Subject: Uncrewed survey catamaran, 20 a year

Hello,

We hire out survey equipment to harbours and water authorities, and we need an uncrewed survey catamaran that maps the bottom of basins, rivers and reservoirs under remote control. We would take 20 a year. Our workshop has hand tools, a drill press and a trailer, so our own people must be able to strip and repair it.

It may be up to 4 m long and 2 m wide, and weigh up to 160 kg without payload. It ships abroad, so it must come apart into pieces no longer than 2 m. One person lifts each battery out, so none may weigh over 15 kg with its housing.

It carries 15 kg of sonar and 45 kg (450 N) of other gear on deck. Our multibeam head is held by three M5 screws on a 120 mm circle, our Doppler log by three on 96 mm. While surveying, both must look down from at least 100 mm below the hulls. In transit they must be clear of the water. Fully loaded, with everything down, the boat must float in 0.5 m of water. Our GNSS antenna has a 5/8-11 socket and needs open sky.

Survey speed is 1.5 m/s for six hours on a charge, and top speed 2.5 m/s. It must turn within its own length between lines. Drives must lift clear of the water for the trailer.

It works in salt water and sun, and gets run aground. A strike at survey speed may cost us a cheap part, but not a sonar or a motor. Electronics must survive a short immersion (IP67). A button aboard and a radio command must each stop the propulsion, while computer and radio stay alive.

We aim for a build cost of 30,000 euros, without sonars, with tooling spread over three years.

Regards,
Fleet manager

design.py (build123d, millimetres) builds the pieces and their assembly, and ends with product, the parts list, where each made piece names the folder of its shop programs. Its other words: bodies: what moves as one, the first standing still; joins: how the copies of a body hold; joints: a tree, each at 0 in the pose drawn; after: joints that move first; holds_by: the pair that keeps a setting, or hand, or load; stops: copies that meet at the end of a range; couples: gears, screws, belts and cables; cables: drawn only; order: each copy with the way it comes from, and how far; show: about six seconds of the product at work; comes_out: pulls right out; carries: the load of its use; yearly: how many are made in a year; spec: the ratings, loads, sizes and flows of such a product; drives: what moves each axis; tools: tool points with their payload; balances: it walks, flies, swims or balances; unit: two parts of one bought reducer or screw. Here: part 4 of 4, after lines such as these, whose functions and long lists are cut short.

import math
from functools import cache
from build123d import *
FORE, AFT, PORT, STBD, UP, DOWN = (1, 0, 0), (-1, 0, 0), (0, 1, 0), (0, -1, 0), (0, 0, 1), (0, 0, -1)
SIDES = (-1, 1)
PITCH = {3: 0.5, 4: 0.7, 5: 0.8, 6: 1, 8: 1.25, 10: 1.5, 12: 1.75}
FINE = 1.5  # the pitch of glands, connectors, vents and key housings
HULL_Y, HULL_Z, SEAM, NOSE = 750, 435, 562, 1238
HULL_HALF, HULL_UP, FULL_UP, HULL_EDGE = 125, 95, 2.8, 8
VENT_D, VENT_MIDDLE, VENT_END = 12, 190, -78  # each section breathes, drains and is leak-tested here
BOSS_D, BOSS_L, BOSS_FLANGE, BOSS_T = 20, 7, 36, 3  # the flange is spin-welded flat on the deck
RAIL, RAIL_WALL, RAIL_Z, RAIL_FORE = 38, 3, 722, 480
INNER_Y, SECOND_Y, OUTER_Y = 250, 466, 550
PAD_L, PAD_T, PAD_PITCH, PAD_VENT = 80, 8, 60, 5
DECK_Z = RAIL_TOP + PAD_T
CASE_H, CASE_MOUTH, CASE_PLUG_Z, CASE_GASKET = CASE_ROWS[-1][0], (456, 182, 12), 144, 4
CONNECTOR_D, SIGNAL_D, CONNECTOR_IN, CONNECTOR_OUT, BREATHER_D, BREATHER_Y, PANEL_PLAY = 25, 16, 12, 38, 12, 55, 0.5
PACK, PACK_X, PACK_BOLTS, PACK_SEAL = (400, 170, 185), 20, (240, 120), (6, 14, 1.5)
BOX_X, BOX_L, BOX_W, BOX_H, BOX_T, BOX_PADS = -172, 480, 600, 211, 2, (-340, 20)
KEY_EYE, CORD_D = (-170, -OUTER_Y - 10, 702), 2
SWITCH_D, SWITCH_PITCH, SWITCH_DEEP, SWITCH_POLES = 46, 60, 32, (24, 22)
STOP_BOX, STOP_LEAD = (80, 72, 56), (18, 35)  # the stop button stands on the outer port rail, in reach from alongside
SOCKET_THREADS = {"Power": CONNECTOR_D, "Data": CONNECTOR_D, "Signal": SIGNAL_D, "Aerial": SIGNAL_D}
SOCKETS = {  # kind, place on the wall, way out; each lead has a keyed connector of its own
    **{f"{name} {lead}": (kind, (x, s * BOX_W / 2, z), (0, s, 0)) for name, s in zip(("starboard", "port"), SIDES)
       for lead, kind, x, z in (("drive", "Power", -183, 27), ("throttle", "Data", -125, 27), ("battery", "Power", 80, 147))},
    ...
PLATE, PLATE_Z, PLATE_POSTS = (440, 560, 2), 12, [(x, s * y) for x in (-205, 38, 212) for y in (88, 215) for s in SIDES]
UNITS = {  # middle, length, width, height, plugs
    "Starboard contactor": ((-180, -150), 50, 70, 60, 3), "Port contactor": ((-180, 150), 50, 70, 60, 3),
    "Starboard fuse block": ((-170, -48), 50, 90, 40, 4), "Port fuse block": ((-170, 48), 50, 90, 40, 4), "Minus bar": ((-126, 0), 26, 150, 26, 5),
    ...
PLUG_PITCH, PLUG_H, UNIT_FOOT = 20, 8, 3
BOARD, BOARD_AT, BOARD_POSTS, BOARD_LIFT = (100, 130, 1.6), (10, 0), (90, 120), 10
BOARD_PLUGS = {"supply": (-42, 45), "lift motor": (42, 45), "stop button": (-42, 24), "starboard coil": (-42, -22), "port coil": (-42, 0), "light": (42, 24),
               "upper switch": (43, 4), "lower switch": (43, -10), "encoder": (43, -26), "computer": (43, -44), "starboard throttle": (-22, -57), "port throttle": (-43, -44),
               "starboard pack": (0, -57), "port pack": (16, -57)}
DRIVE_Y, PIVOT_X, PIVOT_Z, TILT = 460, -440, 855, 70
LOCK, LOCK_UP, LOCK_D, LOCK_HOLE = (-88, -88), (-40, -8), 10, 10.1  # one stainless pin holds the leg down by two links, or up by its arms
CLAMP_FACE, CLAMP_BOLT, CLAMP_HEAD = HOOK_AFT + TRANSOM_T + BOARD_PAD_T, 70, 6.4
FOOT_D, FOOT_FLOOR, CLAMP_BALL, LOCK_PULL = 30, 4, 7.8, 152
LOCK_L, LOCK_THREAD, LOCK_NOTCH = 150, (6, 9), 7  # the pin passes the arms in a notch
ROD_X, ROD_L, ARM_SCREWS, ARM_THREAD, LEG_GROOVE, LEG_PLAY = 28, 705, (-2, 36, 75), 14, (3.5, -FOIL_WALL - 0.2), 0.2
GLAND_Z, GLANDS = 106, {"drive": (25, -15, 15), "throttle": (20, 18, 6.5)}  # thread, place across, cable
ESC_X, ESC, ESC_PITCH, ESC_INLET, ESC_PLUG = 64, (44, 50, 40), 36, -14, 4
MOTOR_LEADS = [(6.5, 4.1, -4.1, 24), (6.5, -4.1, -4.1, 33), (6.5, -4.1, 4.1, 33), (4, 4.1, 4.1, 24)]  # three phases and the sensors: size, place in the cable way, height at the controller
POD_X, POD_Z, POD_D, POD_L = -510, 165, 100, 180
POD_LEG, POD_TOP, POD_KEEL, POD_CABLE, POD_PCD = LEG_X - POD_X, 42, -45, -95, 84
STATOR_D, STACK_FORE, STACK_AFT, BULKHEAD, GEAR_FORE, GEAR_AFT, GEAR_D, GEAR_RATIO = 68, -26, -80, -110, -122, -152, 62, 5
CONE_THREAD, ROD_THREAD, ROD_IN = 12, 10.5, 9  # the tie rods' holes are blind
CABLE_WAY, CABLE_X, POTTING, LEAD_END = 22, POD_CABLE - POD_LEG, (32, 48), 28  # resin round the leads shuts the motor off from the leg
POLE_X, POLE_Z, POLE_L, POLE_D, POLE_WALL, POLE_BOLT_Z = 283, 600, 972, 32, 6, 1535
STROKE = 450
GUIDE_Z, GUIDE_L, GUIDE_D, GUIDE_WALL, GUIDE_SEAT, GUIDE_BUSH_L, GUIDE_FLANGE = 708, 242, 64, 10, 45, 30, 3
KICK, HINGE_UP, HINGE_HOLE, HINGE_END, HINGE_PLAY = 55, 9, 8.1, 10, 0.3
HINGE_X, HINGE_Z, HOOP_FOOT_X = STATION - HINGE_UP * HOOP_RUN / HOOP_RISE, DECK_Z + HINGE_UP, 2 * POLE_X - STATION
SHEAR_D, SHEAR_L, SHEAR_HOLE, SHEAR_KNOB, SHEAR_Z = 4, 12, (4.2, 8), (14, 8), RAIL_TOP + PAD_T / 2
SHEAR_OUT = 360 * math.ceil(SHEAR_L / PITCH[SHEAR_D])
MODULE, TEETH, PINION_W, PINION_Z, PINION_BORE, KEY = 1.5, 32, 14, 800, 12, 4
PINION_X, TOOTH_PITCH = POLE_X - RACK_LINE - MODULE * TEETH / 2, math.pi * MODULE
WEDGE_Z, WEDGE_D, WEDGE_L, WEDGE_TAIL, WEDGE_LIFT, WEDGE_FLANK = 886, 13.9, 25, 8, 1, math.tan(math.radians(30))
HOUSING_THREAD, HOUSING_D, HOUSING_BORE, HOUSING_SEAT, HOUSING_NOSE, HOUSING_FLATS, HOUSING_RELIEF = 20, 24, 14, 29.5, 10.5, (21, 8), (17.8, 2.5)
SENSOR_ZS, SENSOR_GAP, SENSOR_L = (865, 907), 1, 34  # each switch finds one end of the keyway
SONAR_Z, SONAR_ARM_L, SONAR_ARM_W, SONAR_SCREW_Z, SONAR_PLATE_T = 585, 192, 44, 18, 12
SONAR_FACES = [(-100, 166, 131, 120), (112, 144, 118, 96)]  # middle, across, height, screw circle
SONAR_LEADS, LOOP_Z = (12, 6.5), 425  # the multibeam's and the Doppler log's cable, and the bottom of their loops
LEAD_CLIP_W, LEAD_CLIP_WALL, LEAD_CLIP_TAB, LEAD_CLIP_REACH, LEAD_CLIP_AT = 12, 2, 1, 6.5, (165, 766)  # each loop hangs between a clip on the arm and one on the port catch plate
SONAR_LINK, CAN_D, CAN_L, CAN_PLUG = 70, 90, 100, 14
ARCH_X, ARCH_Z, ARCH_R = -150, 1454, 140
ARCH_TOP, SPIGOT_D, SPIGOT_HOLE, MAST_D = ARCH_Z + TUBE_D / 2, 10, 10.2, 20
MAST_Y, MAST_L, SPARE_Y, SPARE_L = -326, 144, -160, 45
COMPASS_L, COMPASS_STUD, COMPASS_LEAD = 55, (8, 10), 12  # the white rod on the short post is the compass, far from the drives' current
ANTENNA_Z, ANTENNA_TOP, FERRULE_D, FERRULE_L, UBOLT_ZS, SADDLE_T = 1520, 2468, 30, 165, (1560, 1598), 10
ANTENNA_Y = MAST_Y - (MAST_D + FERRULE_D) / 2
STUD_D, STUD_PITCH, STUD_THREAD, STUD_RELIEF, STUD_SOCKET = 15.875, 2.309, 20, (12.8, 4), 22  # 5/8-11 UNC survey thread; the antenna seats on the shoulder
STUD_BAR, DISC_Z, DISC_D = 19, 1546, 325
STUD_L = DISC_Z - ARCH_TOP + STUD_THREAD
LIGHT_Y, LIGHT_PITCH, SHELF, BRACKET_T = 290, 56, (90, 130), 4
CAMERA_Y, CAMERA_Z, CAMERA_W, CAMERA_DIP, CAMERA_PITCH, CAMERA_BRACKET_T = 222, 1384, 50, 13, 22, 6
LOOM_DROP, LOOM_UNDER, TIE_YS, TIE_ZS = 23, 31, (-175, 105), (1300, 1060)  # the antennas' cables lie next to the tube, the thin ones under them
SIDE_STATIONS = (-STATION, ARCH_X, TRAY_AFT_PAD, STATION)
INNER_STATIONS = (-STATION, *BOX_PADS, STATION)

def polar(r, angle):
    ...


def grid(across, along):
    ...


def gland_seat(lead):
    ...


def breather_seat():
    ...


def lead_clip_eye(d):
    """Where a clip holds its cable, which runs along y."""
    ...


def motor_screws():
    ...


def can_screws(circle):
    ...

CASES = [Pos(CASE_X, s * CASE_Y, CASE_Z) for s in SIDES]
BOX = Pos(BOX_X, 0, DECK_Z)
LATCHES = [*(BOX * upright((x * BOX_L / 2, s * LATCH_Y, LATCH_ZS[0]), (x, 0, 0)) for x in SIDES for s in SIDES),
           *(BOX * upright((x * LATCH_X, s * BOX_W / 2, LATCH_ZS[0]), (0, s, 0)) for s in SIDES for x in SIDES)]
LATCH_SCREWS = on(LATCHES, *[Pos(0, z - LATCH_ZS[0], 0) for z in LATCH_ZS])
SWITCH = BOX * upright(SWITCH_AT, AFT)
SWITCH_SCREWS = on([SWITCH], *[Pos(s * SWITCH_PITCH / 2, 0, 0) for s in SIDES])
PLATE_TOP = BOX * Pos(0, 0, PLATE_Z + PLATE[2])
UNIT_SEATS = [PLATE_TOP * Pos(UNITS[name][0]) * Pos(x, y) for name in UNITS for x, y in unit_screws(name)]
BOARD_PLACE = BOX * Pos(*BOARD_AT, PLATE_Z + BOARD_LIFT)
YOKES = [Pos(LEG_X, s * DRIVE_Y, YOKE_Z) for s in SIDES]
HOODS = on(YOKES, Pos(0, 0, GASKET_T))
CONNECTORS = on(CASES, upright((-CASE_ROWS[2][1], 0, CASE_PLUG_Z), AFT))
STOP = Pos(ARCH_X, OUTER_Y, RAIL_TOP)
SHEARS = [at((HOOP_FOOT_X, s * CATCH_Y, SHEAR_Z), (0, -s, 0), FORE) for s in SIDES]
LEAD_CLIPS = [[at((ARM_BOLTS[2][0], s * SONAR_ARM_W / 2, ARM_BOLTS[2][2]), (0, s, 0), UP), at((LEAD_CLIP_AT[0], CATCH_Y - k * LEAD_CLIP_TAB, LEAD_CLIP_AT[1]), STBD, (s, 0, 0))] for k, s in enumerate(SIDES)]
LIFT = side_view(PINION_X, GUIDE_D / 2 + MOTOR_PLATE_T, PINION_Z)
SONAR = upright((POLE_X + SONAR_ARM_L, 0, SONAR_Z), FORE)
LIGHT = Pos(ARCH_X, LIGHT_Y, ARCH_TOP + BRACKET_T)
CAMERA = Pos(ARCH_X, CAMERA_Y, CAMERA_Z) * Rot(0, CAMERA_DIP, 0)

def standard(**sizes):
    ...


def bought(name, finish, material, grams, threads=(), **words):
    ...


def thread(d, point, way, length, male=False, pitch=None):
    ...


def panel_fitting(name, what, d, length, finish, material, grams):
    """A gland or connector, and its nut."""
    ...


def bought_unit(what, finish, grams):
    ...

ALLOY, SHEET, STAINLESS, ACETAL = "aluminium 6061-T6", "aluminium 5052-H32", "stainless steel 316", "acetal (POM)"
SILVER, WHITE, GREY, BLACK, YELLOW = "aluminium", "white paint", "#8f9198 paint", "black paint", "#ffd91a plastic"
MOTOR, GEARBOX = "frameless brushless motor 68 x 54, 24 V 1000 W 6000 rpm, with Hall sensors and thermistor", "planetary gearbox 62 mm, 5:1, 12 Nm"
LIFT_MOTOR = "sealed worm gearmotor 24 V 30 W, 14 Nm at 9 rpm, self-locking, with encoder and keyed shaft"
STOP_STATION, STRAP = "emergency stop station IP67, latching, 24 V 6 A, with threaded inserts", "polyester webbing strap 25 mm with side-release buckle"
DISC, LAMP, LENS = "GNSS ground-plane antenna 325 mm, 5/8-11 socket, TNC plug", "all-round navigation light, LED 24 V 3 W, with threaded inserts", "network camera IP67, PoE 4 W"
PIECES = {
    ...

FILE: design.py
    **standard(Cap_screw="ISO7380 M8x25", Cross_bolt="ISO4762 M6x40", Cross_bolt_nut="ISO7040 M6", Pinch_screw="ISO4762 M6x25", Collar_screw="ISO4762 M6x55", Collar_nut="ISO7040 M6",
               Pad_screw="ISO4762 M6x45", Transom_screw="ISO4762 M6x30", Pack_screw="ISO7380 M6x16", Buckle_stud="STUD M4x12", Buckle_nut="ISO10511 M4", Latch_screw="ISO7380 M4x8", Clinch_nut="CLINCH M4",
               Switch_screw="ISO7380 M4x10", Plate_screw="ISO7380 M5x8", Unit_screw="ISO7380 M4x8", Board_standoff="STANDOFF M3x10", Board_screw="ISO4762 M3x6",
               Bracket_screw="ISO7380 M8x30", Clamp_lock_nut="ISO4035 M10", Arm_screw="ISO7380 M8x20", Tie_rod=f"ROD M6x{ROD_L}", Tie_rod_nut="ISO7040 M6", Controller_screw="ISO4762 M4x30",
               Hood_screw="TAPPING 4.2x38", Frame_screw="TAPPING 3.5x13", Grip_screw="ISO7380 M5x16", Nose_screw="ISO4762 M4x30", Tail_screw="ISO4762 M4x30",
               Drive_pin="ISO2338 4x26", Anode_screw="ISO4762 M6x20", Heel_bolt="ISO4762 M8x40", Stop_box_screw="ISO4762 M6x45", Mount_stud="STUD M4x12", Mount_nut="ISO10511 M4",
               Propeller_washer="ISO7089 M10", Propeller_nut="ISO7040 M10", Skeg_screw="ISO7380 M4x12", Pinion_clip="DIN6799 9", Motor_washer="ISO7089 M5", Guard_screw="ISO7380 M4x8", Bush_screw="ISO7380 M4x10", Motor_screw="ISO4762 M5x16", Pole_bolt="ISO4762 M6x40",
               Sonar_arm_bolt="ISO4762 M6x55", Pole_nut="ISO7040 M6", Sonar_plate_screw="ISO7380 M8x30", Rinse_screw="ISO7380 M6x8", Limit_switch_nut="ISO4035 M8x1", Sonar_screw="ISO7380 M5x20", Light_screw="ISO7380 M5x12", Camera_screw="ISO7380 M4x12",
               Keel_screw="ISO4017 M6x80", Link_screw="ISO7380 M5x10", Hinge_bolt="ISO7380 M8x50", Hinge_nut="ISO7040 M8", Clip_screw="ISO7380 M6x8"),
    "U-bolt nut": standard(Nut="ISO7040 M6")["Nut"],
    "Nose O-ring": {"bought": "ORING 63x2.5", "material": "rubber NBR"},
    "Tail O-ring": {"bought": "ORING 57x2.5", "material": "rubber NBR"},
    "Lock O-ring": {"bought": "ORING 7x2", "material": "rubber EPDM"},
    "Spring pin": bought("coiled spring pin ISO 8750 8x32, stainless", "stainless steel", STAINLESS, 7),
    **{name: bought("wide washer ISO 7093 M6 A4", "stainless steel", STAINLESS, 3) for name in ("Transom washer", "Keel washer")},
    "Shear screw": bought("knurled nylon thumb screw M4x12", "white plastic", "PA6", 1, [thread(SHEAR_D, (0, 0, 0), DOWN, SHEAR_L, True)]),
    **{name: bought(f"rubber-lined stainless P-clip DIN 3016 for {d:g} mm cable, M6 hole", "stainless steel", STAINLESS, 6) for name, d in zip(("Multibeam clip", "Doppler clip"), SONAR_LEADS)},
    "Sonar plate washer": bought("wide washer ISO 7093 M8 A4", "stainless steel", STAINLESS, 6),
    "Pole cap": bought("ribbed tube plug 32 x 6", "grey plastic", "LDPE", 5),
    "Controller screw seal": bought("bonded sealing washer 4.5 x 7 x 1, stainless with NBR lip", "stainless steel", STAINLESS, 0.2),
    "Pack screw seal": bought("sealing washer M6, EPDM bonded to stainless", "black rubber", "rubber EPDM", 1),
    **{f"{name} bearing {ring}": bought(f"ball bearing {size}-2RS", "steel", "bearing steel 100Cr6", grams)
       for name, size, weights in (("Rotor", 6001, (6, 16)), ("Shaft", 6002, (8, 22))) for ring, grams in zip(("inner", "outer"), weights)},
    "Wave washer": bought("wave spring washer 21 x 27 x 0.3, 1.5 high when free", "steel", "stainless spring steel 301", 0.5, flexible=True),
    "Lip seal": bought("radial shaft seal DIN 3760 15x26x7 NBR", "black rubber", "rubber NBR", 5),
    "Seal sleeve": bought("inner ring IR 12x15x22.5, stainless, hardened and ground without lead for shaft seals", "stainless steel", "stainless steel 420", 11),
    "Propeller": bought("three-blade outboard propeller 280 x 200, for a 12 mm shaft with drive pin", "black plastic", "PA6-GF30", 260),
    "Anode": bought("sacrificial disc anode 56 x 14, aluminium-zinc-indium, for an M6 screw", "aluminium", "aluminium A356", 60),
    "Cable potting": bought("epoxy potting resin, poured", "black plastic", "resin", 6),
    "Battery pack": bought("lithium-ion battery pack 25.9 V 62 Ah with protection board, thermistor, 100 A fuse and carrying handle", "dark grey plastic", "PC-ABS V0", 10500, [thread(6, (x, y, 0), UP, 14) for x, y in grid(*PACK_BOLTS)]),
    "Lid pad": bought("self-adhesive EPDM foam tape 12 x 4, 60 long", "black rubber", "foam", 0.5),
    "Case strap": bought(STRAP, "black fabric", "fabric", 22, flexible=True),
    "Strap buckle": bought(STRAP, "black plastic", ACETAL, 9),
    "Tie mount": bought("screw-on cable tie mount, two holes", "white plastic", "PA6", 3),
    "Buckle": bought("screw-on cam buckle clip for 25 mm webbing", "black plastic", "PA6-GF30", 25),
    "Latch": bought("adjustable draw latch with safety catch, stainless", "stainless steel", STAINLESS, 55),
    "Main switch": bought("two-pole battery main switch 48 V 2 x 100 A IP67, with flange gasket", "black plastic", "PBT-GF30", 180),
    "Switch key": bought("spare key of the main switch", "#c0281e plastic", "PA6", 12),
    "Lanyard": bought("polyester cord 2 mm", "#c0281e fabric", "fabric", 1, flexible=True),
    "Stop box": bought(STOP_STATION, YELLOW, "PC", 150, [thread(6, (s * PAD_PITCH / 2, 0, 0), UP, 10) for s in SIDES]),
    "Stop button": bought(STOP_STATION, "#c0281e plastic", "PBT-GF30", 40),
    **panel_fitting("Gland", "cable gland M20x1.5 IP68, for 5 to 9", GLANDS["throttle"][0], 10, "black plastic", "PA6", 11),
    **panel_fitting("Drive gland", "cable gland M25x1.5 IP68, for 13 to 18", GLANDS["drive"][0], 10, "black plastic", "PA6", 16),
    **panel_fitting("Power connector", "keyed two-pole connector 100 A IP68: M25 panel socket with its seal and plug", CONNECTOR_D, CONNECTOR_IN, "stainless steel", STAINLESS, 110),
    **panel_fitting("Data connector", "keyed twelve-pole connector 5 A IP68: M25 panel socket with its seal and plug", CONNECTOR_D, CONNECTOR_IN, "stainless steel", STAINLESS, 90),
    **panel_fitting("Signal connector", "keyed eight-pole connector 5 A IP68: M16 panel socket with its seal and plug", SIGNAL_D, CONNECTOR_IN, "black plastic", "PA6-GF30", 22),
    **panel_fitting("Aerial connector", "coaxial connector 50 ohm IP68: M16 bulkhead socket with its seal and plug", SIGNAL_D, CONNECTOR_IN, "stainless steel", STAINLESS, 55),
    "Battery connector": bought("keyed two-pole connector 100 A IP68: M25 panel socket with its seal and plug", "black plastic", "PA6-GF30", 60, [thread(CONNECTOR_D, (0, 0, 0), DOWN, CONNECTOR_IN, True, FINE)]),
    "Connector nut": bought("locknut M25x1.5", "black plastic", "PA6", 3, [thread(CONNECTOR_D, (0, 0, 0), UP, 5, pitch=FINE)]),
    "Breather": bought("membrane pressure vent M12x1.5 IP68 with O-ring", "light grey plastic", "PA6", 3, [thread(BREATHER_D, (0, 0, 0), DOWN, 10, True, FINE)]),
    "Vent plug": bought("screw-in membrane vent M12x1.5 IP68 with O-ring", "light grey plastic", "PA6", 3, [thread(VENT_D, (0, 0, 0), DOWN, 10, True, FINE)]),
    "Breather nut": bought("locknut M12x1.5", "light grey plastic", "PA6", 1, [thread(BREATHER_D, (0, 0, 0), UP, 5, pitch=FINE)]),
    "Blind nut": bought("blind self-clinching nut M4, stainless", "stainless steel", STAINLESS, 1.5, [thread(4, (0, 0, -0.9), UP, 8.9)]),
    "Plate standoff": bought("blind self-clinching standoff M5x12, stainless", "stainless steel", STAINLESS, 2.5, [thread(5, (0, 0, PLATE_Z), DOWN, 8)]),
    "Fan": bought_unit("radial blower 12 V 2 W, stirs the air in the box", "black plastic", 60),
    "Contactor": bought_unit("sealed contactor 100 A with current sensor, coil 24 V 3 W", "black plastic", 200),
    "Fuse block": bought_unit("fuse block 32 V 100 A with fuses 70, 15 and 1 A", "black plastic", 130),
    "Minus bar": bought_unit("bus bar 150 A, five studs", "black plastic", 150),
    "Diode module": bought_unit("dual ideal-diode combiner 40 V 2 x 20 A with four fused outputs", "aluminium", 250),
    "Converter": bought_unit("DC-DC converter 24 V to 12 V 150 W, five fused outputs", "aluminium", 480),
    "Network switch": bought_unit("Ethernet switch with PoE, 12 V 8 W", "dark grey paint", 220),
    "Radio": bought_unit("Ethernet radio 2.4 GHz, 12 V 6 W", "dark grey paint", 260),
    "Computer": bought_unit("fanless computer 12 V 25 W", "dark grey paint", 1400),
    "Sonar processor": bought_unit("multibeam sonar processor 24 V 40 W, which feeds its head", "dark grey paint", 1500),
    "Motion sensor": bought_unit("inertial motion sensor of gyros and accelerometers, USB 5 V 1 W", "#f2622e paint", 180),
    "Compass": bought("three-axis magnetic compass probe IP67 with M8 stud and cable gland, USB 5 V 0.3 W", "white plastic", "ASA", 30, [thread(COMPASS_STUD[0], (0, 0, 0), DOWN, COMPASS_STUD[1], True)]),
    "Receiver": bought_unit("RTK GNSS receiver 12 V 4 W", "dark grey paint", 240),
    "Clamp bolt": bought("hexagon-head thrust screw M10x70 with ball point, A4", "stainless steel", STAINLESS, 46, [thread(10, (0, 0, 0), DOWN, CLAMP_BOLT - 12, True)]),
    "Clamp foot": bought("stainless swivel pad 30 mm with snap ring, for a ball point of 7.8", "stainless steel", STAINLESS, 22),
    "Lock knob": bought("mushroom knob 24 mm with stainless M6 stud", "black plastic", "PA6-GF30", 8, [thread(LOCK_THREAD[0], (0, 0, 0), DOWN, 7, True)]),
    "Speed controller": bought("potted brushless speed controller 24 V 70 A", "aluminium", "aluminium 6063-T6", 190, [thread(4, (10, s * ESC_PITCH / 2, 0), UP, 10) for s in SIDES]),
    "Stator": bought(MOTOR, "copper", "electrical steel M270-35A", 950),
    "Rotor": bought(MOTOR, "steel", "mild steel S235", 390),
    "Gear ring": bought(GEARBOX, "steel", "case-hardening steel 16MnCr5", 245),
    "Gear sun": bought(GEARBOX, "steel", "case-hardening steel 16MnCr5", 10),
    "Gear carrier": bought(GEARBOX, "steel", "case-hardening steel 16MnCr5", 230),
    "Lift motor": bought(LIFT_MOTOR, "black paint", "aluminium A380", 1300, [thread(5, (x, y, 0), DOWN, 10) for x, y in motor_screws()]),
    "Lift motor shaft": bought(LIFT_MOTOR, "stainless steel", STAINLESS, 60),
    "Limit switch": bought("inductive proximity switch M8x1 IP68, 24 V NPN, 2 mm on all metals", "stainless steel", STAINLESS, 15, [thread(8, (0, 0, -4), DOWN, SENSOR_L - 4, True, 1)]),
    "Multibeam head": bought("multibeam sonar head 24 V 15 W with projector and receiving array, with threaded inserts", "light grey plastic", ACETAL, 1700, [thread(5, (x, y, 0), DOWN, 10) for x, y in can_screws(SONAR_FACES[0][3])]),
    "Doppler log": bought("four-beam Doppler velocity log 24 V 5 W, Ethernet, with threaded inserts", "light grey plastic", ACETAL, 1300, [thread(5, (x, y, 0), DOWN, 10) for x, y in can_screws(SONAR_FACES[1][3])]),
    "Disc antenna": bought(DISC, "white plastic", "ASA", 900),
    "Disc antenna base": bought(DISC, "black paint", "aluminium A380", 450, [thread(STUD_D, (0, 0, 0), UP, STUD_SOCKET, pitch=STUD_PITCH)]),
    "Radio antenna": bought("glass-fibre omni antenna 2.4 GHz 12 dBi, N plug", "white plastic", "PA6-GF30", 520),
    "U-bolt": bought("U-bolt pipe clip M6 for 30 mm tube, A4", "stainless steel", STAINLESS, 45, [thread(6, (s * (FERRULE_D / 2 + 3), 80, 0), STBD, 45, True) for s in SIDES]),
    "Light body": bought(LAMP, "black plastic", "PC", 190, [thread(5, (s * LIGHT_PITCH / 2, 0, 0), UP, 10) for s in SIDES]),
    "Light lens": bought(LAMP, "clear", "PC", 40),
    "Light ring": bought(LAMP, "black plastic", "PC", 8),
    "Camera": bought(LENS, "white paint", "aluminium A380", 420, [thread(4, (x, -CAMERA_W / 2, 0), PORT, 8) for x in (0, CAMERA_PITCH)]),
    "Camera lens": bought(LENS, "black plastic", "glass", 10),
    "Loom grommet": bought("EPDM grommet for a 30 x 20 opening in 6 mm plate", "black rubber", "rubber", 1.5),
    "Cable tie": bought("cable tie 8 mm, UV-proof", "white plastic", "PA6", 2, flexible=True),
}
PIECES["Pod housing"]["threads"] = [thread(6, (POD_D / 2, 0, POD_LEG + s * ROD_X), AFT, ROD_THREAD) for s in SIDES]
PIECES["Vent boss"]["threads"] = [thread(VENT_D, (0, 0, BOSS_T), DOWN, BOSS_T + BOSS_L, pitch=FINE)]
PIECES["Wedge housing"]["threads"] = [thread(HOUSING_THREAD, (0, 0, -HOUSING_RELIEF[1]), DOWN, HOUSING_NOSE - HOUSING_RELIEF[1], True, FINE)]
PIECES["Pole guide"]["threads"] = [thread(HOUSING_THREAD, (0, s * HOUSING_SEAT, WEDGE_Z - GUIDE_Z), (0, -s, 0), GUIDE_WALL, pitch=FINE) for s in SIDES]
PIECES["Disc stud"]["threads"] = [thread(STUD_D, (0, 0, STUD_L), DOWN, STUD_THREAD - STUD_RELIEF[1], True, STUD_PITCH)]


def run(name, count, k=0):
    """The k-th set of count copies."""
    return [f"{name}-{k * count + i + 1}" for i in range(count)]


def one(name, k=0):
    return f"{name}-{k + 1}"


def sets(k, counts):
    return [copy for name, count in counts.items() for copy in run(name, count, k)]


DRIVES = ("starboard", "port")
TILTING = {"Swivel arm": 2, "Break link": 2, "Link screw": 4, "Pivot bush": 2, "Arm screw": 2 * len(ARM_SCREWS), "Yoke": 1, "Outboard leg": 1, "Tie rod": 2, "Tie rod nut": 2, "Speed controller": 1, "Controller screw": 2, "Controller screw seal": 2,
           "Head gasket": 1, "Head hood": 1, "Hood screw": 4, "Head frame": 2, "Frame screw": 6, "Head grip": 1, "Grip screw": 2, "Gland": 1, "Gland nut": 1, "Drive gland": 1, "Drive gland nut": 1,
           "Breather": 1, "Breather nut": 1, "Pod housing": 1, "Cable potting": 1, "Pod nose": 1, "Anode": 1, "Anode screw": 1,
           "Pod tail": 1, "Nose O-ring": 1, "Tail O-ring": 1, "Nose screw": 4, "Tail screw": 4, "Stator": 1, "Rotor bearing outer": 2, "Wave washer": 1, "Gear ring": 1, "Shaft bearing outer": 2, "Lip seal": 2,
           "Skeg": 1, "Skeg screw": 4}
ROTATING = {"Rotor": 1, "Rotor shaft": 1, "Rotor bearing inner": 2, "Gear sun": 1}
LOCKING = {"Lock pin": 1, "Lock knob": 1, "Lock O-ring": 1}
PROPELLING = {"Propeller shaft": 1, "Seal sleeve": 1, "Gear carrier": 1, "Shaft bearing inner": 2, "Drive pin": 1, "Propeller": 1, "Propeller washer": 1, "Propeller nut": 1}
LIFTING = {"Sonar pole": 1, "Pole bolt": 1, "Sonar arm": 1, "Sonar arm bolt": 3, "Pole nut": 4, "Sonar plate": 1, "Sonar plate washer": 2, "Sonar plate screw": 2, "Pole cap": 1, "Multibeam head": 1, "Doppler log": 1, "Sonar screw": 6,
           "Multibeam clip": 1, "Doppler clip": 1}
KICKING = {"Bridge hoop": 1, "Hinge hoop": 1, "Hoop foot": 2, "Bridge plate": 1, "Pole guide": 1, "Guide bush": 2, "Bush screw": 4, "Motor plate": 1, "Lift motor": 1, "Motor washer": 3, "Motor screw": 3,
           "Pinion guard": 1, "Guard screw": 2, "Guide wedge": 2, "Wedge spring": 2, "Wedge housing": 2, "Rinse screw": 1, "Limit switch": 2, "Limit switch nut": 2}


def join(how, first, others):
    return [[first, other, how] for other in others]


def spacers(name, k):
    """Those in the k-th side or inner rail."""
    side, inner = 2 * len(SIDE_STATIONS), 2 * len(INNER_STATIONS)
    return run("Rail spacer", side, k) if name == "Side rail" else run("Rail spacer", 4 * side + 2 * inner)[4 * side + k * inner:][:inner]


def paired(how, first, second):
    return [[a, b, how] for a, b in zip(first, second)]


# Welds in aluminium are TIG fillets; those in HDPE are spin and hot-plate welds. Screws in tapped metal and the tie rods are set with threadlocker.
# The glue at the foot of an outboard leg is a bed of polyurethane sealant in the groove, which also fills the pod's joints and screw holes; the tie rods carry the load
# The corners of the control box and of its lid are welded shut, but drawn open as they leave the brake
JOINS = [
    *paired("weld", run("Hull end", 4) + run("Hull middle", 2), run("Vent boss", 6)), *paired("weld", run("Hull end", 4), run("Lashing lug", 4)),
    *(j for k in range(4) for name in ("Leg post", "Leg strap") for j in join("weld", one(name, k), [one("Leg strut", k), one("Leg brace", k)])),
    *(j for k in range(2) for j in join("clamp", one("Cross tube", k), run("Rail collar", 6, k)) + join("weld", one("Transom plate", k), run("Side rail", 2, k))),
    *(j for k in range(4) for piece in (one("Cross tube", k // 2), one("Leg brace", k)) for j in join("press", piece, run("Spring pin", 2, k))),
    *(j for k in range(2) for j in join("weld", one("Battery tray", k), run("Foot pad", 4, k)) + join("glue", one("Case lid", k), [one("Case gasket", k), *run("Lid pad", 2, k)])),
    *(j for k in range(2) for j in join("press", one("Battery tray", k), run("Buckle stud", 8, k))), *join("press", "Battery tray-1", run("Mount stud", 2)),
    *(j for name, count in (("Side rail", 4), ("Inner rail", 2)) for k in range(count) for j in join("glue", one(name, k), spacers(name, k))),
    *(j for k in range(4) for j in join("clamp", one("Case strap", k), run("Buckle", 2, k))),
    *join("weld", "Control box-1", run("Foot pad", 4, 2)), *join("press", "Control box-1", run("Blind nut", len(LATCH_SCREWS + SWITCH_SCREWS)) + run("Plate standoff", len(PLATE_POSTS))),
    *join("press", "Electronics plate-1", run("Board standoff", 4) + run("Clinch nut", len(UNIT_SEATS))), ["Box lid-1", "Box gasket-1", "glue"],
    *paired("snap", run("Clamp bolt", 4), run("Clamp foot", 4)), *paired("glue", run("Clamp bolt", 4), run("Clamp handle", 4)), *paired("press", run("Swivel arm", 4), run("Pivot bush", 4)),
    *(j for k in range(2) for j in [
        *join("glue", one("Pod housing", k), [one(name, k) for name in ("Stator", "Gear ring", "Cable potting", "Outboard leg")]), [one("Outboard leg", k), one("Yoke", k), "weld"],
        *join("press", one("Pod tail", k), run("Lip seal", 2, k)), [one("Propeller shaft", k), one("Seal sleeve", k), "glue"],
        *join("glue", one("Rotor shaft", k), [one("Rotor", k), one("Gear sun", k)]), *join("press", one("Rotor shaft", k), run("Rotor bearing inner", 2, k)),
        *join("press", one("Propeller shaft", k), run("Shaft bearing inner", 2, k))]),
    *join("weld", "Bridge hoop-1", [*run("Hoop foot", 2), "Bridge plate-1"]), ["Hinge hoop-1", "Bridge plate-1", "weld"], *paired("weld", run("Inner rail", 2), run("Catch plate", 2)),
    *join("weld", "Pole guide-1", ["Bridge plate-1", "Motor plate-1"]), ["Lift motor shaft-1", "Pinion clip-1", "snap"],
    ["Sonar pole-1", "Pole cap-1", "press"], ["Sonar arm-1", "Sonar pole-1", "clamp"],
    *join("weld", "Arch-1", [*run("Arch foot", 2), "Antenna post-1", "Spare post-1", "Disc stud-1", "Light shelf-1", "Camera bracket-1"]),
    *join("clamp", "Radio antenna-1", run("U-bolt", 2)), *join("tie", "Arch-1", run("Cable tie", 4)), ["Side rail-1", "Lanyard-1", "tie"], ["Lanyard-1", "Switch key-1", "linked"],
]


# Order of assembly

def put(copies, way=None, travel=0, **words):
    return {"put": [copies] if isinstance(copies, str) else copies, **({"from": list(way), "travel": travel} if way else {}), **words}


def group(name, *steps):
    return {"group": name, "steps": list(steps)}


def from_sides(copies, travel):
    """Copies that lie in turn to starboard and to port."""
    return [put(copies[0::2], STBD, travel), put(copies[1::2], PORT, travel)]


def bearing(name, k):
    return [one(f"{name} bearing inner", k), one(f"{name} bearing outer", k)]


def hull_steps(k):
    ends = [group(f"hull end {i}", put(one("Hull end", i)), put([one("Vent boss", i), one("Lashing lug", i)], UP, 80), put(one("Vent plug", i), UP, 80)) for i in (2 * k, 2 * k + 1)]
    return [*ends, group(f"hull {k}", put(one("Hull middle", k)), put(one("Vent boss", 4 + k), UP, 20), put(one("Vent plug", 4 + k), UP, 20), put([f"@hull end {2 * k}", f"@hull end {2 * k + 1}"], UP, 300),
                         put(run("Hull wedge", 4, k), path=[[0, 0, 220]]), put(run("Keel washer", 4, k), DOWN, 35), put(run("Keel screw", 4, k), DOWN, 125))]


def beam_steps(k):
    legs = [group(f"leg {i}", put(one("Leg post", i)), put([one("Leg brace", i), one("Leg strut", i)], way, 120), put(one("Leg strap", i), way, 30)) for i, way in ((2 * k, STBD), (2 * k + 1, PORT))]
    collars = run("Rail collar", 6, k)
    return [*legs, group(f"beam {k}", put(one("Cross tube", k)), put(collars[:3], STBD, 420), put(collars[3:], PORT, 420), put(run("Pinch screw", 6, k), FORE, 50),
                         put(f"@leg {2 * k}", STBD, 120), put(f"@leg {2 * k + 1}", PORT, 120), put(run("Cross bolt", 2, k), FORE, 60), put(run("Cross bolt nut", 2, k), AFT, 30),
                         put(run("Spring pin", 4, k), FORE, 50))]


def deck_steps(k):
    studs, nuts = ([copies[0:2] + copies[4:6], copies[2:4] + copies[6:8]] for copies in (run("Buckle stud", 8, k), run("Buckle nut", 8, k)))
    mount = put(run("Mount stud", 2), path=[[-20, 0, 0], [0, 0, 50]]), put("Tie mount-1", FORE, 20), put(run("Mount nut", 2), FORE, 30)
    return [group(f"rails {k}", put(one("Transom plate", k)), put(run("Side rail", 2, k), FORE, 30), put(spacers("Side rail", 2 * k) + spacers("Side rail", 2 * k + 1), DOWN, 45)),
            group(f"inner rail {k}", put(one("Inner rail", k)), put(one("Catch plate", k), (0, -SIDES[k], 0), 15), put(spacers("Inner rail", k), DOWN, 45)),
            group(f"tray {k}", put(one("Battery tray", k)), put(run("Foot pad", 4, k), DOWN, 20), *(put(side, path=[[0, -20 * s, 0], [0, 0, 30]]) for s, side in zip(SIDES, studs)),
                  *from_sides(run("Buckle", 4, k), 20), put(nuts[0], STBD, 30), put(nuts[1], PORT, 30), *(mount if k == 0 else ())),
            group(f"lid {k}", put(one("Case lid", k)), put(one("Case gasket", k), DOWN, 45), *(put(pad, path=[[10 * s, 0, 0], [0, 0, -40]]) for s, pad in zip(SIDES, run("Lid pad", 2, k)))),
            group(f"case {k}", put(one("Battery case", k)), put([one("Battery connector", k), one("Breather", 2 + k)], AFT, 20), put([one("Connector nut", k), one("Breather nut", 2 + k)], path=[[50, 0, 0], [0, 0, 100]]),
                  put(one("Battery pack", k), UP, 220), put(run("Pack screw seal", 4, k), DOWN, 10), put(run("Pack screw", 4, k), DOWN, 25), put(f"@lid {k}", UP, 45))]


def box_steps():
    ways = {kind: [way for own, _, way in SOCKETS.values() if own == kind] for kind in SOCKET_THREADS}
    in_wall = lambda way, name: [one(f"{kind} {name}", k) for kind in ways for k, own in enumerate(ways[kind]) if own == way]
    inside = lambda copies, way: put(copies, path=[list(Vector(way) * -50), [0, 0, BOX_H]])
    walls = (AFT, FORE, STBD, PORT)
    return [group("electronics", put("Electronics plate-1"), put(run("Board standoff", 4) + run("Clinch nut", len(UNIT_SEATS)), DOWN, 15),
                  put([*run("Contactor", 2), *run("Fuse block", 2), *(one(name) for name in list(UNITS)[4:])], UP, 20), put(run("Unit screw", len(UNIT_SEATS)), UP, 90), put("Control board-1", UP, 80), put(run("Board screw", 4), UP, 80)),
            group("box lid", put("Box lid-1"), put("Box gasket-1", DOWN, 30)),
            group("box", put("Control box-1"), put(run("Foot pad", 4, 2), DOWN, 20), put(run("Plate standoff", len(PLATE_POSTS)), DOWN, 25),
                  *(inside(run("Blind nut", 4, k), way) for k, way in enumerate(walls)), inside(run("Blind nut", 2, len(LATCHES)), AFT),
                  *(step for way in (STBD, PORT, FORE) for step in (put(in_wall(way, "connector"), way, 20), inside(in_wall(way, "connector nut"), way))),
                  put("@electronics", UP, BOX_H), put(run("Plate screw", len(PLATE_POSTS)), UP, BOX_H), put("Main switch-1", AFT, 50), put(run("Switch screw", 2), AFT, 35),
                  put("Breather-5", AFT, 20), inside("Breather nut-5", AFT), put("@box lid", UP, 30),
                  *(step for k, way in enumerate(walls) for step in (put(run("Latch", 2, k), way, 20), put(run("Latch screw", 4, k), way, 25))))]

def drive_steps(k):
    out, back = gland_seat("drive").z_dir, breather_seat().z_dir
    seals = run("Lip seal", 2, k)
    return [
        group(f"rotor {k}", put(one("Rotor shaft", k)), put(one("Rotor", k), FORE, 90), put(bearing("Rotor", 2 * k), FORE, 20), put(bearing("Rotor", 2 * k + 1), AFT, 40)),
        group(f"nose {k}", put(one("Pod nose", k)), put(one("Nose O-ring", k), in_place="opened"), put(one("Wave washer", k), AFT, 15), put(one("Anode", k), FORE, 15), put(one("Anode screw", k), FORE, 35)),
        group(f"shaft {k}", put(one("Propeller shaft", k)), put(bearing("Shaft", 2 * k), FORE, 35), put(bearing("Shaft", 2 * k + 1), AFT, 160), put(one("Seal sleeve", k), AFT, 110)),
        group(f"tail {k}", put(one("Pod tail", k)), put(one("Tail O-ring", k), in_place="opened"), put(f"@shaft {k}", FORE, 190), put(seals[0], AFT, 100), put(seals[1], AFT, 100)),
        group(f"pod {k}", put(one("Pod housing", k)), put(one("Stator", k), FORE, 115), put(one("Cable potting", k), in_place="poured"), put(f"@rotor {k}", FORE, 150), put(f"@nose {k}", FORE, 25), put(run("Nose screw", 4, k), FORE, 90),
              put([one("Gear ring", k), one("Gear sun", k), one("Gear carrier", k)], AFT, 70), put(f"@tail {k}", AFT, 55), put(run("Tail screw", 4, k), AFT, 160),
              put(one("Skeg", k), DOWN, 15), put(run("Skeg screw", 4, k), DOWN, 135), put(one("Drive pin", k), UP, 70), put(one("Propeller", k), AFT, 85),
              put(one("Propeller washer", k), AFT, 25), put(one("Propeller nut", k), AFT, 25)),
        group(f"hood {k}", put(one("Head hood", k)), put([one("Drive gland", k), one("Gland", k)], out, 30), put([one("Drive gland nut", k), one("Gland nut", k)], path=[list(out * -15), [0, 0, -130]]),
              put(one("Breather", k), back, 20), put(one("Breather nut", k), path=[list(back * -50), [0, 0, -70]]), *from_sides(run("Head frame", 2, k), 15),
              *from_sides(run("Frame screw", 6, k), 20), put(one("Head grip", k), UP, 40), *from_sides(run("Grip screw", 2, k), 25)),
        *(group(f"arm {i}", put(one("Swivel arm", i)), put(one("Pivot bush", i), way, 15), put(one("Break link", i), way, 10), put(run("Link screw", 2, i), way, 20))
          for i, way in ((2 * k, STBD), (2 * k + 1, PORT))),
        *(group(f"clamp screw {i}", put(one("Clamp bolt", i)), put(one("Clamp handle", i), FORE, 15), put(one("Clamp lock nut", i), AFT, 70)) for i in (2 * k, 2 * k + 1)),
        *(group(f"cheek {i}", put(one("Clamp cheek", i)), put(f"@clamp screw {i}", FORE, 90), put(one("Clamp foot", i), path=[[-15, 0, 0], [0, 0, -90]]))
          for i in (2 * k, 2 * k + 1)),
        group(f"shank {k}", put(one("Outboard leg", k)), put(one("Yoke", k), UP, 20)),
        group(f"lock {k}", put(one("Lock pin", k)), put(one("Lock knob", k), (0, SIDES[k], 0), 20), put(one("Lock O-ring", k), in_place="opened")),
        group(f"drive {k}", put(f"@pod {k}"), put(run("Tie rod", 2, k), UP, 20), put(f"@shank {k}", UP, ROD_L + 10),
              put(run("Tie rod nut", 2, k), UP, 20), put(one("Speed controller", k), UP, 20), put(run("Controller screw seal", 2, k), DOWN, 10), put(run("Controller screw", 2, k), DOWN, 35),
              put(one("Head gasket", k), UP, 55), put(f"@hood {k}", UP, 55), put(run("Hood screw", 4, k), DOWN, 45), put(f"@arm {2 * k}", STBD, 20), put(f"@arm {2 * k + 1}", PORT, 20),
              *from_sides(run("Arm screw", 2 * len(ARM_SCREWS), k), 30), put(run("Bracket rod", 3, k), STBD, 125), put(f"@cheek {2 * k}", STBD, 60), put(f"@cheek {2 * k + 1}", PORT, 60),
              *from_sides(run("Bracket screw", 6, k), 40), put(f"@lock {k}", (0, SIDES[k], 0), 160))]


ORDER = [
    *(step for k in range(2) for steps in (hull_steps, beam_steps, deck_steps, drive_steps) for step in steps(k)), *box_steps(),
    *(group(f"wedge {k}", put(one("Wedge housing", k)), put(one("Wedge spring", k), (0, -s, 0), 50), put(one("Guide wedge", k), (0, -s, 0), 50)) for k, s in enumerate(SIDES)),
    group("bridge", put(run("Hoop foot", 2)), put(["Bridge hoop-1", "Hinge hoop-1"], UP, 20), put("Bridge plate-1", UP, 20), put("Pole guide-1", UP, 240), put("Motor plate-1", path=[[0, 20, 0], [0, 0, -200]]),
          put("Guide bush-1", UP, 40), put("Guide bush-2", DOWN, 40), put(run("Bush screw", 2), UP, 20), put(run("Bush screw", 2, 1), DOWN, 20), put("Sonar pole-1", UP, 370),
          put("@wedge 0", STBD, 280), put("@wedge 1", PORT, 280), put("Rinse screw-1", FORE, 30), put(run("Limit switch", 2), PORT, 280), put(run("Limit switch nut", 2), PORT, 280),
          put("Lift pinion-1", AFT, 200), put(["Lift motor-1", "Lift motor shaft-1"], path=[[0, 60, 0], [0, 0, -180]]), put("Pinion clip-1", AFT, 200),
          put(run("Motor washer", 3), STBD, 320), put(run("Motor screw", 3), STBD, 320), put("Pinion guard-1", path=[[0, -15, 0], [-200, 0, 0]]), put(run("Guard screw", 2), STBD, 320),
          put("Pole cap-1", UP, 20), put("Pole bolt-1", STBD, 60), put("Pole nut-1", PORT, 25)),
    group("sonar head", put("Sonar arm-1"), put("Sonar plate-1", FORE, 15), put(run("Sonar plate washer", 2), FORE, 10), put(run("Sonar plate screw", 2), FORE, 35), put(["Multibeam head-1", "Doppler log-1"], AFT, 230), put(run("Sonar screw", 6), FORE, 25)),
    group("arch", put("Arch-1"), put(run("Arch foot", 2), DOWN, 15), put(["Antenna post-1", "Spare post-1", "Disc stud-1", "Light shelf-1"], UP, 40), put("Camera bracket-1", path=[[0, 0, -25], [60, 0, 0]])),
    put(["@hull 0", "@hull 1"]), put(["@beam 0", "@beam 1"], UP, 130), *from_sides(run("Cross pin", 4), 250),
    put([one("Pin cap", i) for i in (0, 3, 4, 7)], STBD, 30), put([one("Pin cap", i) for i in (1, 2, 5, 6)], PORT, 30),
    put([one("Cap screw", i) for i in (0, 3, 4, 7)], STBD, 40), put([one("Cap screw", i) for i in (1, 2, 5, 6)], PORT, 40),
    put(["@rails 0", "@rails 1", "@inner rail 0", "@inner rail 1"], UP, 30), put(run("Collar screw", 12), DOWN, 70), put(run("Collar nut", 12), UP, 70),
    put(run("Transom pad", 2), UP, 70), put(run("Transom washer", 4), FORE, 15), put(run("Transom screw", 4), FORE, 45),
    put(["@tray 0", "@tray 1"], UP, 80), put("@box", UP, 140), put(run("Hinge shoe", 2), UP, 40), put("@arch", UP, 250), put(run("Collar screw", 12, 1) + run("Pad screw", 20), DOWN, 70),
    put("@bridge", UP, 420), *from_sides(run("Hinge bolt", 2), 60), *from_sides(run("Hinge nut", 2)[::-1], 25), *from_sides(run("Shear screw", 2)[::-1], 25),
    put("@sonar head", DOWN, 80), put("Multibeam clip-1", STBD, 20), put("Doppler clip-1", PORT, 20), put(run("Sonar arm bolt", 3), STBD, 70), put(run("Pole nut", 4)[1:], PORT, 30),
    put("Multibeam clip-2", STBD, 20), put("Doppler clip-2", STBD, 20), put("Clip screw-1", STBD, 20),
    put(["Stop box-1", "Stop button-1"], UP, 100), put(run("Stop box screw", 2), DOWN, 70),
    put(["@case 0", "@case 1"], UP, 130), *(put([one("Case strap", k), one("Strap buckle", k)], UP, 150) for k in range(4)),
    *(put(f"@drive {k}", path=[[0, 0, 70], [-800, 0, 0]]) for k in range(2)), put(run("Heel bolt", 4), AFT, 50),
    put("Compass-1", UP, 30), put(["Disc antenna base-1", "Disc antenna-1"], UP, 80), put("Radio antenna-1", STBD, 150), put(run("U-bolt", 2), STBD, 130), put("Antenna saddle-1", path=[[0, 55, 0], [220, 0, 0]]),
    put(run("U-bolt nut", 4), PORT, 50), put(["Light body-1", "Light lens-1", "Light ring-1"], UP, 150), put(run("Light screw", 2), DOWN, 20), put(["Camera-1", "Camera lens-1"], FORE, 80),
    put(run("Camera screw", 2), STBD, 20), put("Loom grommet-1", STBD, 20), put(run("Cable tie", 4), in_place="tied"), put("Lanyard-1", in_place="tied"), put("Switch key-1", along="Lanyard-1"),
]


# Cables

def cable(d, colour, *legs, bend=0):
    """Each leg is a body and corners on it; the corners are rounded."""
    corners = [(body, Vector(point)) for body, *points in legs for point in points]
    ways = [b - a for (_, a), (_, b) in zip(corners, corners[1:])]
    through = [(*corners[0], ways[0])]
    for k, ((body, point), before, after) in enumerate(zip(corners[1:], ways, ways[1:])):
        room = min(before.length * (0.48 if k else 0.9), after.length * (0.48 if k < len(ways) - 2 else 0.9))
        cut = min((bend or 4 * d) * math.tan(math.radians(before.get_angle(after)) / 2), room)
        through += [(body, point - before.normalized() * cut, before), (body, point + after.normalized() * cut, after)] if cut > 0.5 else [(body, point, after)]
    through.append((*corners[-1], ways[-1]))
    return {"d": d, "finish": f"{colour} rubber", "through": [[body, list(point), list(way.normalized())] for body, point, way in through]}


def spot(place, x=0, y=0, z=0):
    return (place * Pos(x, y, z)).position


def plug(name, k):
    (x, y), _, _, height, plugs = UNITS[name]
    return spot(PLATE_TOP, x, y + (k - (plugs - 1) / 2) * PLUG_PITCH, height + PLUG_H)


def board_plug(name):
    return spot(BOARD_PLACE, *BOARD_PLUGS[name], BOARD[2])


def over(point, height):
    """The corner above a plug, at a height in the box."""
    return Vector(point.X, point.Y, DECK_Z + height)


def jumper(d, colour, a, b, height, *by):
    """From plug to plug at a height in the box, by way of some spots of its plan."""
    return cable(d, colour, ("frame", a, over(a, height), *(spot(BOX, x, y, height) for x, y in by), over(b, height), b))


def socket(name, out=CONNECTOR_OUT):
    """A point on a connector's axis, so far out from the box's wall."""
    _, point, way = SOCKETS[name]
    return spot(BOX, *point) + Vector(way) * out


def from_socket(d, colour, name, end, height=0, shift=(0, 0, 0), room=45):
    """Inside the box, from the back of a connector to a plug; it first rises to height, if that is given."""
    start, knee = (socket(name, -depth) + shift for depth in (CONNECTOR_IN, room))
    rise = [over(knee, height)] if height else []
    return cable(d, colour, ("frame", start, knee, *rise, over(end, height or knee.Z - DECK_Z), end))


def switch_stud(k, pole):
    """The k-th pack's stud on the main switch; pole 1 leads in, -1 out."""
    return spot(SWITCH, -SIDES[k] * SWITCH_POLES[0] / 2, pole * SWITCH_POLES[1] / 2, -SWITCH_DEEP - PLUG_H)


def drive_cables(k):
    name, side, hood, leg = DRIVES[k], SIDES[k], HOODS[k], f"{DRIVES[k]} leg"
    contactor, fuses = ([plug(unit, i) for i in range(UNITS[unit][-1])][::side] for unit in (f"{name.title()} contactor", f"{name.title()} fuse block"))
    cables = []
    for lead, (_, y, d) in GLANDS.items():
        seat, end = gland_seat(lead), socket(f"{name} {lead}")
        axis = lambda out: spot(hood, *(seat.origin + seat.z_dir * out))
        foot = spot(YOKES[k], ESC_X + ESC_INLET, y, ESC[2] + ESC_PLUG)
        cables.append(cable(d, "black", (leg, foot, axis((foot.X - axis(0).X) / seat.z_dir.X), axis(76)), ("frame", (end.X, foot.Y, end.Z), end), bend=48))
    for d, x, y, z in MOTOR_LEADS:
        start, knee = spot(YOKES[k], ESC_X - ESC[0] / 2 - ESC_PLUG, y, z), spot(YOKES[k], CABLE_X + x, y, z)
        cables.append(cable(d, "black", (leg, start, knee, (knee.X, knee.Y, POD_Z + LEAD_END))))
    for colour, up in (("red", 4.2), ("black", -4.2)):
        start, end = spot(CONNECTORS[k], 0, up, CONNECTOR_OUT), socket(f"{name} battery") + (0, 0, up)
        cables.append(cable(8, colour, ("frame", spot(CASES[k], PACK_X - PACK[0] / 2 - 2 * PLUG_H, 0, CASE_PLUG_Z + up), spot(CONNECTORS[k], 0, up, -CONNECTOR_IN))))
        cables.append(cable(8, colour, ("frame", start, (end.X, start.Y, start.Z), end)))
    bar, inlet, outlet = [plug("Minus bar", 2 + side * step) for step in (1, 2)], switch_stud(k, 1), switch_stud(k, -1)
    feed = [*(socket(f"{name} battery", -depth) for depth in (CONNECTOR_IN, 170)), *(over(bar[0], SOCKETS[f"{name} battery"][1][2]) + (ahead, 0, 0) for ahead in (85, 0))]
    drive, knee = (socket(f"{name} drive", -depth) + (3.6, 0, 0) for depth in (CONNECTOR_IN, 45))
    return [*cables,
            cable(8, "red", ("frame", *(corner + (0, 0, 4.2) for corner in feed), inlet + (35, 0, 0), inlet)),
            cable(8, "black", ("frame", *(corner - (0, 0, 4.2) for corner in feed), bar[0])),
            cable(8, "red", ("frame", outlet, over(fuses[0], outlet.Z - DECK_Z), fuses[0])),
            jumper(6.5, "red", fuses[3], contactor[0], 115), from_socket(6.5, "red", f"{name} drive", contactor[2], 125, (-3.6, 0, 0)),
            cable(6.5, "black", ("frame", bar[1], over(bar[1], 115), over(fuses[3], 120) + (9, 0, 0), over(contactor[2], 125) + (8, 0, 0), over(knee, 125), knee, drive)),
            jumper(4, "red", fuses[1], plug("Diode module", 5 + k), 96 - 8 * k, *[(-146, 10), (-146, -70)] * k),
            jumper(3, "red", fuses[2], board_plug(f"{name} pack"), 80, (-100, side * 62), (-20, side * 76)), jumper(4, "black", contactor[1], board_plug(f"{name} coil"), 101),
            from_socket(4, "black", f"{name} throttle", board_plug(f"{name} throttle"), 95, room=34)]


def arch_cable(d, name, *start):
    """Under the top bar and down the port leg, in the place in the loom where its start ends."""
    x, drop, end = start[-1][0], ARCH_Z - start[-1][2], socket(name)
    knee = [(x, SECOND_Y - ARCH_R + a, ARCH_Z - ARCH_R + b) for a, b in (polar((ARCH_R - drop) / math.cos(math.radians(15)), angle) for angle in (75, 45, 15))]
    return cable(d, "black", ("frame", *start, *knee, (x, SECOND_Y - drop, end.Z + 55), (end.X, end.Y + 30 + 4 * d, end.Z), end), bend=100)


def bridge_lead(d, start, name, low):
    """Hangs in a loop that is long enough for the bridge's swing."""
    end, knee = socket(name), socket(name, CONNECTOR_OUT + 4 * d)
    return cable(d, "black", ("bridge", start, (start.X, end.Y, start.Z)), ("frame", (start.X, end.Y, low), (knee.X, end.Y, low), knee, end), bend=30)


def sonar_cable(k, colour, name, *loop):
    """From its can through the clip on the arm, in a loop aft of the pole, and through the clip on the frame. The loop is as slack with the sonar down as with it up."""
    d, start, end = SONAR_LEADS[k], Vector(POLE_X + SONAR_ARM_L - CAN_L - CAN_PLUG, SONAR_FACES[k][0], SONAR_Z), socket(name)
    (out, up), half = lead_clip_eye(d), LEAD_CLIP_W / 2
    arm, frame = (spot(place, out, 0, up) for place in LEAD_CLIPS[k])
    middle = (start.X + arm.X + half) / 2
    near = cable(d, colour, ("sonar", start, (middle, start.Y, start.Z), (middle, arm.Y, arm.Z), arm - (half, 0, 0)), bend=45)
    far = cable(d, colour, ("frame", frame - (0, 0, half), frame + (0, 0, 25), (frame.X, end.Y, end.Z), end), bend=40)
    way = Vector(loop[1]) - Vector(loop[0])
    return {**near, "through": [*near["through"], *(["frame", [x, y, LOOP_Z], list(way.normalized())] for x, y in loop), *far["through"]]}


LOOM_Z, UNDER_Z = ARCH_Z - LOOM_DROP, ARCH_Z - LOOM_UNDER
COMPASS_OUTLET = Vector(ARCH_X - MAST_D / 2 - 6, SPARE_Y, ARCH_TOP + SPARE_L + COMPASS_LEAD)
STOP_OUTLET = spot(STOP, -STOP_BOX[0] / 2 - STOP_LEAD[0], 0, STOP_LEAD[1])
# Rails: each 25.9 V pack (100 A fuse) feeds one drive, by its connectors and 16 mm2 cores through one pole of the main switch to a fuse block; minus on the bus bar.
# Each drive's plus and minus are twisted together wherever they run, so that their fields cancel; they are drawn side by side
# Each pack's own voltage reaches the control board by a sense lead from a 1 A fuse in its block; the boat turns home on the lower of the two.
# Each motor (24 V, 42 A rated, 60 A peak): 70 A fuse, contactor, connector, a sheathed 2 x 10 mm2 to its speed controller; three 10 mm2 phases and the lead of Hall sensors and thermistor run down the leg.
# 24 V 10 A for the electronics, from both packs through 15 A fuses and the diode module: converter (10 A fuse), control board (5 A), sonar processor with its head (5 A), Doppler log (1 A).
# Control board (makes 5 V 0.5 A): throttle lines, lift motor (2.5 A) with its encoder and two limit switches, light (0.15 A), serial line to the computer.
# Stop: the current of both contactor coils and of the lift's driver runs through the stop button and then through the board's relay; a radio stop or a lost link
# drops that relay, and also opens a transistor in the coils' return; the rest stays alive.
# 12 V 12 A from the converter: computer, receiver, radio, fan, network switch with the camera on PoE; motion sensor and compass are on USB.
# Heading: the gyros carry it, the compass on the arch starts it, and under way it is trimmed by the GNSS track against the Doppler log's.
CABLES = [
    *drive_cables(0), *drive_cables(1),
    jumper(4, "black", plug("Minus bar", 2), plug("Diode module", 4), 74, (-104, -12), (-108, -120)),
    *(jumper(5, "red", plug("Diode module", 1 + k), end, 136 - 6 * k) for k, end in enumerate((plug("Sonar processor", 0), board_plug("supply"), plug("Converter", 0)))),
    *(jumper(4, "red", plug("Converter", 1 + k), plug(name, port), 165 + 5 * k) for k, (name, port) in enumerate((("Network switch", 5), ("Computer", 4), ("Receiver", 2), ("Radio", 0)))),
    jumper(2, "red", plug("Converter", 5), plug("Fan", 0), 158),
    *(jumper(5, "blue", plug("Network switch", k), plug(name, port), 184 + 6 * k) for k, (name, port) in enumerate((("Computer", 0), ("Radio", 1), ("Sonar processor", 1)))),
    jumper(4, "grey", plug("Computer", 1), plug("Receiver", 0), 125), jumper(4, "grey", plug("Computer", 2), plug("Motion sensor", 0), 104), jumper(4, "grey", plug("Computer", 3), board_plug("computer"), 100),
    cable(6, "black", ("frame", STOP_OUTLET, (socket("stop button").X, OUTER_Y, STOP_OUTLET.Z), socket("stop button"))), from_socket(4, "black", "stop button", board_plug("stop button"), 112, room=34),
    *(bridge_lead(d, spot(LIFT, x, 16, -50), name, 670) for d, x, name in ((6, -50, "lift motor"), (4, -78, "encoder"))),
    *(bridge_lead(3.5, Vector(POLE_X, POLE_D / 2 + SENSOR_GAP + SENSOR_L, z), name, 735) for z, name in zip(SENSOR_ZS, ("lower switch", "upper switch"))),
    *(from_socket(4, "black", name, board_plug(name), height, room=32) for name, height in (("lift motor", 102), ("encoder", 96))),
    *(from_socket(4, "black", name, board_plug(name)) for name in ("upper switch", "lower switch")), from_socket(4, "black", "light", board_plug("light"), 120, room=28),
    sonar_cable(0, "grey", "multibeam", (195, 55), (172, 140)), from_socket(6, "grey", "multibeam", plug("Sonar processor", 2)),
    sonar_cable(1, "black", "Doppler", (215, 85), (200, 150)),
    from_socket(5, "blue", "Doppler", plug("Network switch", 3), 178, (0, -2.6, 0)), from_socket(3, "red", "Doppler", plug("Diode module", 0), 172, (0, 2.6, 0)),
    arch_cable(10, "radio", (ARCH_X, ANTENNA_Y, ANTENNA_Z - 14), (ARCH_X, ANTENNA_Y, 1490), (ARCH_X - 30, ANTENNA_Y, 1460), (ARCH_X - 25, -310, 1385), (ARCH_X - 5.5, -225, LOOM_Z)),
    arch_cable(10, "GNSS", (ARCH_X, -100, DISC_Z + 14), (ARCH_X, -100, 1520), (ARCH_X + 30, -85, 1470), (ARCH_X + 20, -40, LOOM_Z), (ARCH_X + 5.5, 40, LOOM_Z)),
    arch_cable(4, "compass", COMPASS_OUTLET, COMPASS_OUTLET + (-22, 0, 0), (ARCH_X - 26, -145, UNDER_Z), (ARCH_X - 7, -100, UNDER_Z)),
    arch_cable(5.5, "light", spot(LIGHT, 0, -38, 12), spot(LIGHT, 0, -125, 12), (ARCH_X + 40, 125, 1462), (ARCH_X + 30, 125, 1408), (ARCH_X, 165, UNDER_Z)),
    arch_cable(5.5, "camera", spot(CAMERA, -14), spot(CAMERA, -50), (ARCH_X - 50, 262, 1392), (ARCH_X + 7, 280, 1405), (ARCH_X + 7, 315, UNDER_Z)),
    from_socket(4, "grey", "compass", plug("Computer", 5), 202, room=34),
    *(from_socket(5, colour, name, end, room=34) for colour, name, end in (("black", "radio", plug("Radio", 2)), ("black", "GNSS", plug("Receiver", 1)), ("blue", "camera", plug("Network switch", 4)))),
    cable(CORD_D, "red", ("frame", (KEY_EYE[0], RAIL / 2 + 1.4 - OUTER_Y, RAIL_Z - 4), (-85, 22 - OUTER_Y, 700), (-100, 22 - OUTER_Y, 635), (KEY_EYE[0], 12 - OUTER_Y, KEY_EYE[2])), bend=15),
]

product = {
    "name": "Uncrewed catamaran survey boat, 3.6 m",
    "yearly": 20,
    "balances": True,
    "pieces": PIECES,
    "bodies": {
        "frame": ["Cross tube-1"],
        **{f"{name} {part}": sets(k, counts) for k, name in enumerate(DRIVES) for part, counts in (("leg", TILTING), ("rotor", ROTATING), ("propeller", PROPELLING), ("lock pin", LOCKING))},
        **{f"{name} shear screw": [one("Shear screw", k)] for k, name in enumerate(DRIVES)},
        "bridge": sets(0, KICKING),
        "sonar": sets(0, LIFTING),
        "lift pinion": ["Lift motor shaft-1", "Lift pinion-1", "Pinion clip-1"],
    },
    "joins": JOINS,
    "joints": [
        *(joint for k, (name, y) in enumerate(zip(DRIVES, (-DRIVE_Y, DRIVE_Y))) for joint in (
            {"name": f"{name} lock", "type": "slide", "on": "frame", "moves": f"{name} lock pin", "at": [PIVOT_X + LOCK[0], y, PIVOT_Z + LOCK[1]], "axis": [0, SIDES[k], 0], "range": [0, LOCK_PULL], "comes_out": True},
            {"name": f"{name} tilt", "type": "hinge", "on": "frame", "moves": f"{name} leg", "at": [PIVOT_X, y, PIVOT_Z], "axis": PORT, "range": [0, TILT], "after": {f"{name} lock": LOCK_PULL},
             "holds_by": [one("Lock pin", k), one("Break link", 2 * k)]},
            {"name": f"{name} propeller", "type": "hinge", "on": f"{name} leg", "moves": f"{name} propeller", "at": [POD_X + GEAR_AFT, y, POD_Z], "axis": FORE},
            {"name": f"{name} rotor", "type": "hinge", "on": f"{name} leg", "moves": f"{name} rotor", "at": [POD_X + STACK_AFT, y, POD_Z], "axis": FORE})),
        *({"name": f"{name} shear screw", "type": "screw", "on": "frame", "moves": f"{name} shear screw", "at": list(place.position), "axis": [0, -s, 0], "pitch": PITCH[SHEAR_D], "range": [0, SHEAR_OUT], "comes_out": True}
          for name, s, place in zip(DRIVES, SIDES, SHEARS)),
        {"name": "kick-up", "type": "hinge", "on": "frame", "moves": "bridge", "at": [HINGE_X, 0, HINGE_Z], "axis": PORT, "range": [0, KICK], "after": {f"{name} shear screw": SHEAR_OUT for name in DRIVES},
         "holds_by": ["Shear screw-1", "Hoop foot-1"]},
        {"name": "sonar lift", "type": "slide", "on": "bridge", "moves": "sonar", "at": [POLE_X, 0, PINION_Z], "axis": DOWN, "range": [0, STROKE]},
        {"name": "lift pinion", "type": "hinge", "on": "bridge", "moves": "lift pinion", "at": [PINION_X, 0, PINION_Z], "axis": PORT},
    ],
    "stops": [
        *({"joint": f"{name} tilt", "at": angle, "between": [one("Swivel arm", 2 * k), one("Bracket rod", 3 * k + rod)]} for k, name in enumerate(DRIVES) for angle, rod in ((0, 1), (TILT, 2))),
        {"joint": "kick-up", "at": 0, "between": ["Hoop foot-1", "Inner rail-1"]}, {"joint": "kick-up", "at": KICK, "between": ["Hinge hoop-1", "Hinge shoe-1"]},
        *({"joint": "sonar lift", "at": end, "between": ["Sonar pole-1", "Guide wedge-1"]} for end in (0, STROKE)),
    ],
    "couples": [
        *({"follows": f"{name} rotor", "drive": f"{name} propeller", "ratio": GEAR_RATIO, "between": [one("Gear sun", k), one("Gear carrier", k)], "unit": True} for k, name in enumerate(DRIVES)),
        {"follows": "lift pinion", "drive": "sonar lift", "ratio": 360 / (TEETH * TOOTH_PITCH), "between": ["Lift pinion-1", "Sonar pole-1"]},
    ],
    "drives": [
        *({"joint": f"{name} propeller", "by": [one("Stator", k), one("Rotor", k)], "rated": 7, "peak": 10, "speed": 7200} for k, name in enumerate(DRIVES)),
        # the controller moves the lift at survey speed, 1.5 m/s, or less
        {"joint": "sonar lift", "by": ["Lift motor-1", "Lift motor shaft-1"], "rated": 530, "peak": 840, "speed": 22, "brake": True},  # no brake, but a worm that locks itself
    ],
    "tools": [{"on": "Sonar plate-1", "at": list(SONAR.position), "payload_kg": 15}],
    "cables": CABLES,
    "order": ORDER,
    "show": [
        {"move": {"sonar lift": STROKE}, "seconds": 1.5},
        {"move": {"starboard propeller": 1440, "port propeller": 1440}, "seconds": 1.5, "steady": True},
        {"move": {"starboard propeller": 720, "port propeller": 2160}, "seconds": 1, "steady": True},
        {"move": {"sonar lift": 0, "starboard lock": LOCK_PULL, "port lock": LOCK_PULL}, "seconds": 1.2},
        {"move": {"starboard tilt": TILT, "port tilt": TILT}, "seconds": 1.2},
    ],
    "carries": [{"on": ["Inner rail-1", "Inner rail-2"], "newtons": 450}],
    "spec": {"size": [2 * (SEAM + NOSE), 2 * (HULL_Y + HULL_HALF), ANTENNA_TOP], "volts": 25.9, "watts": 2300, "ip": 67,
             "loads": [{"on": "Pod housing-1", "newtons": 280, "way": way} for way in (FORE, AFT)],  # a propeller's thrust, ahead and astern
             "grams": 135000},
}
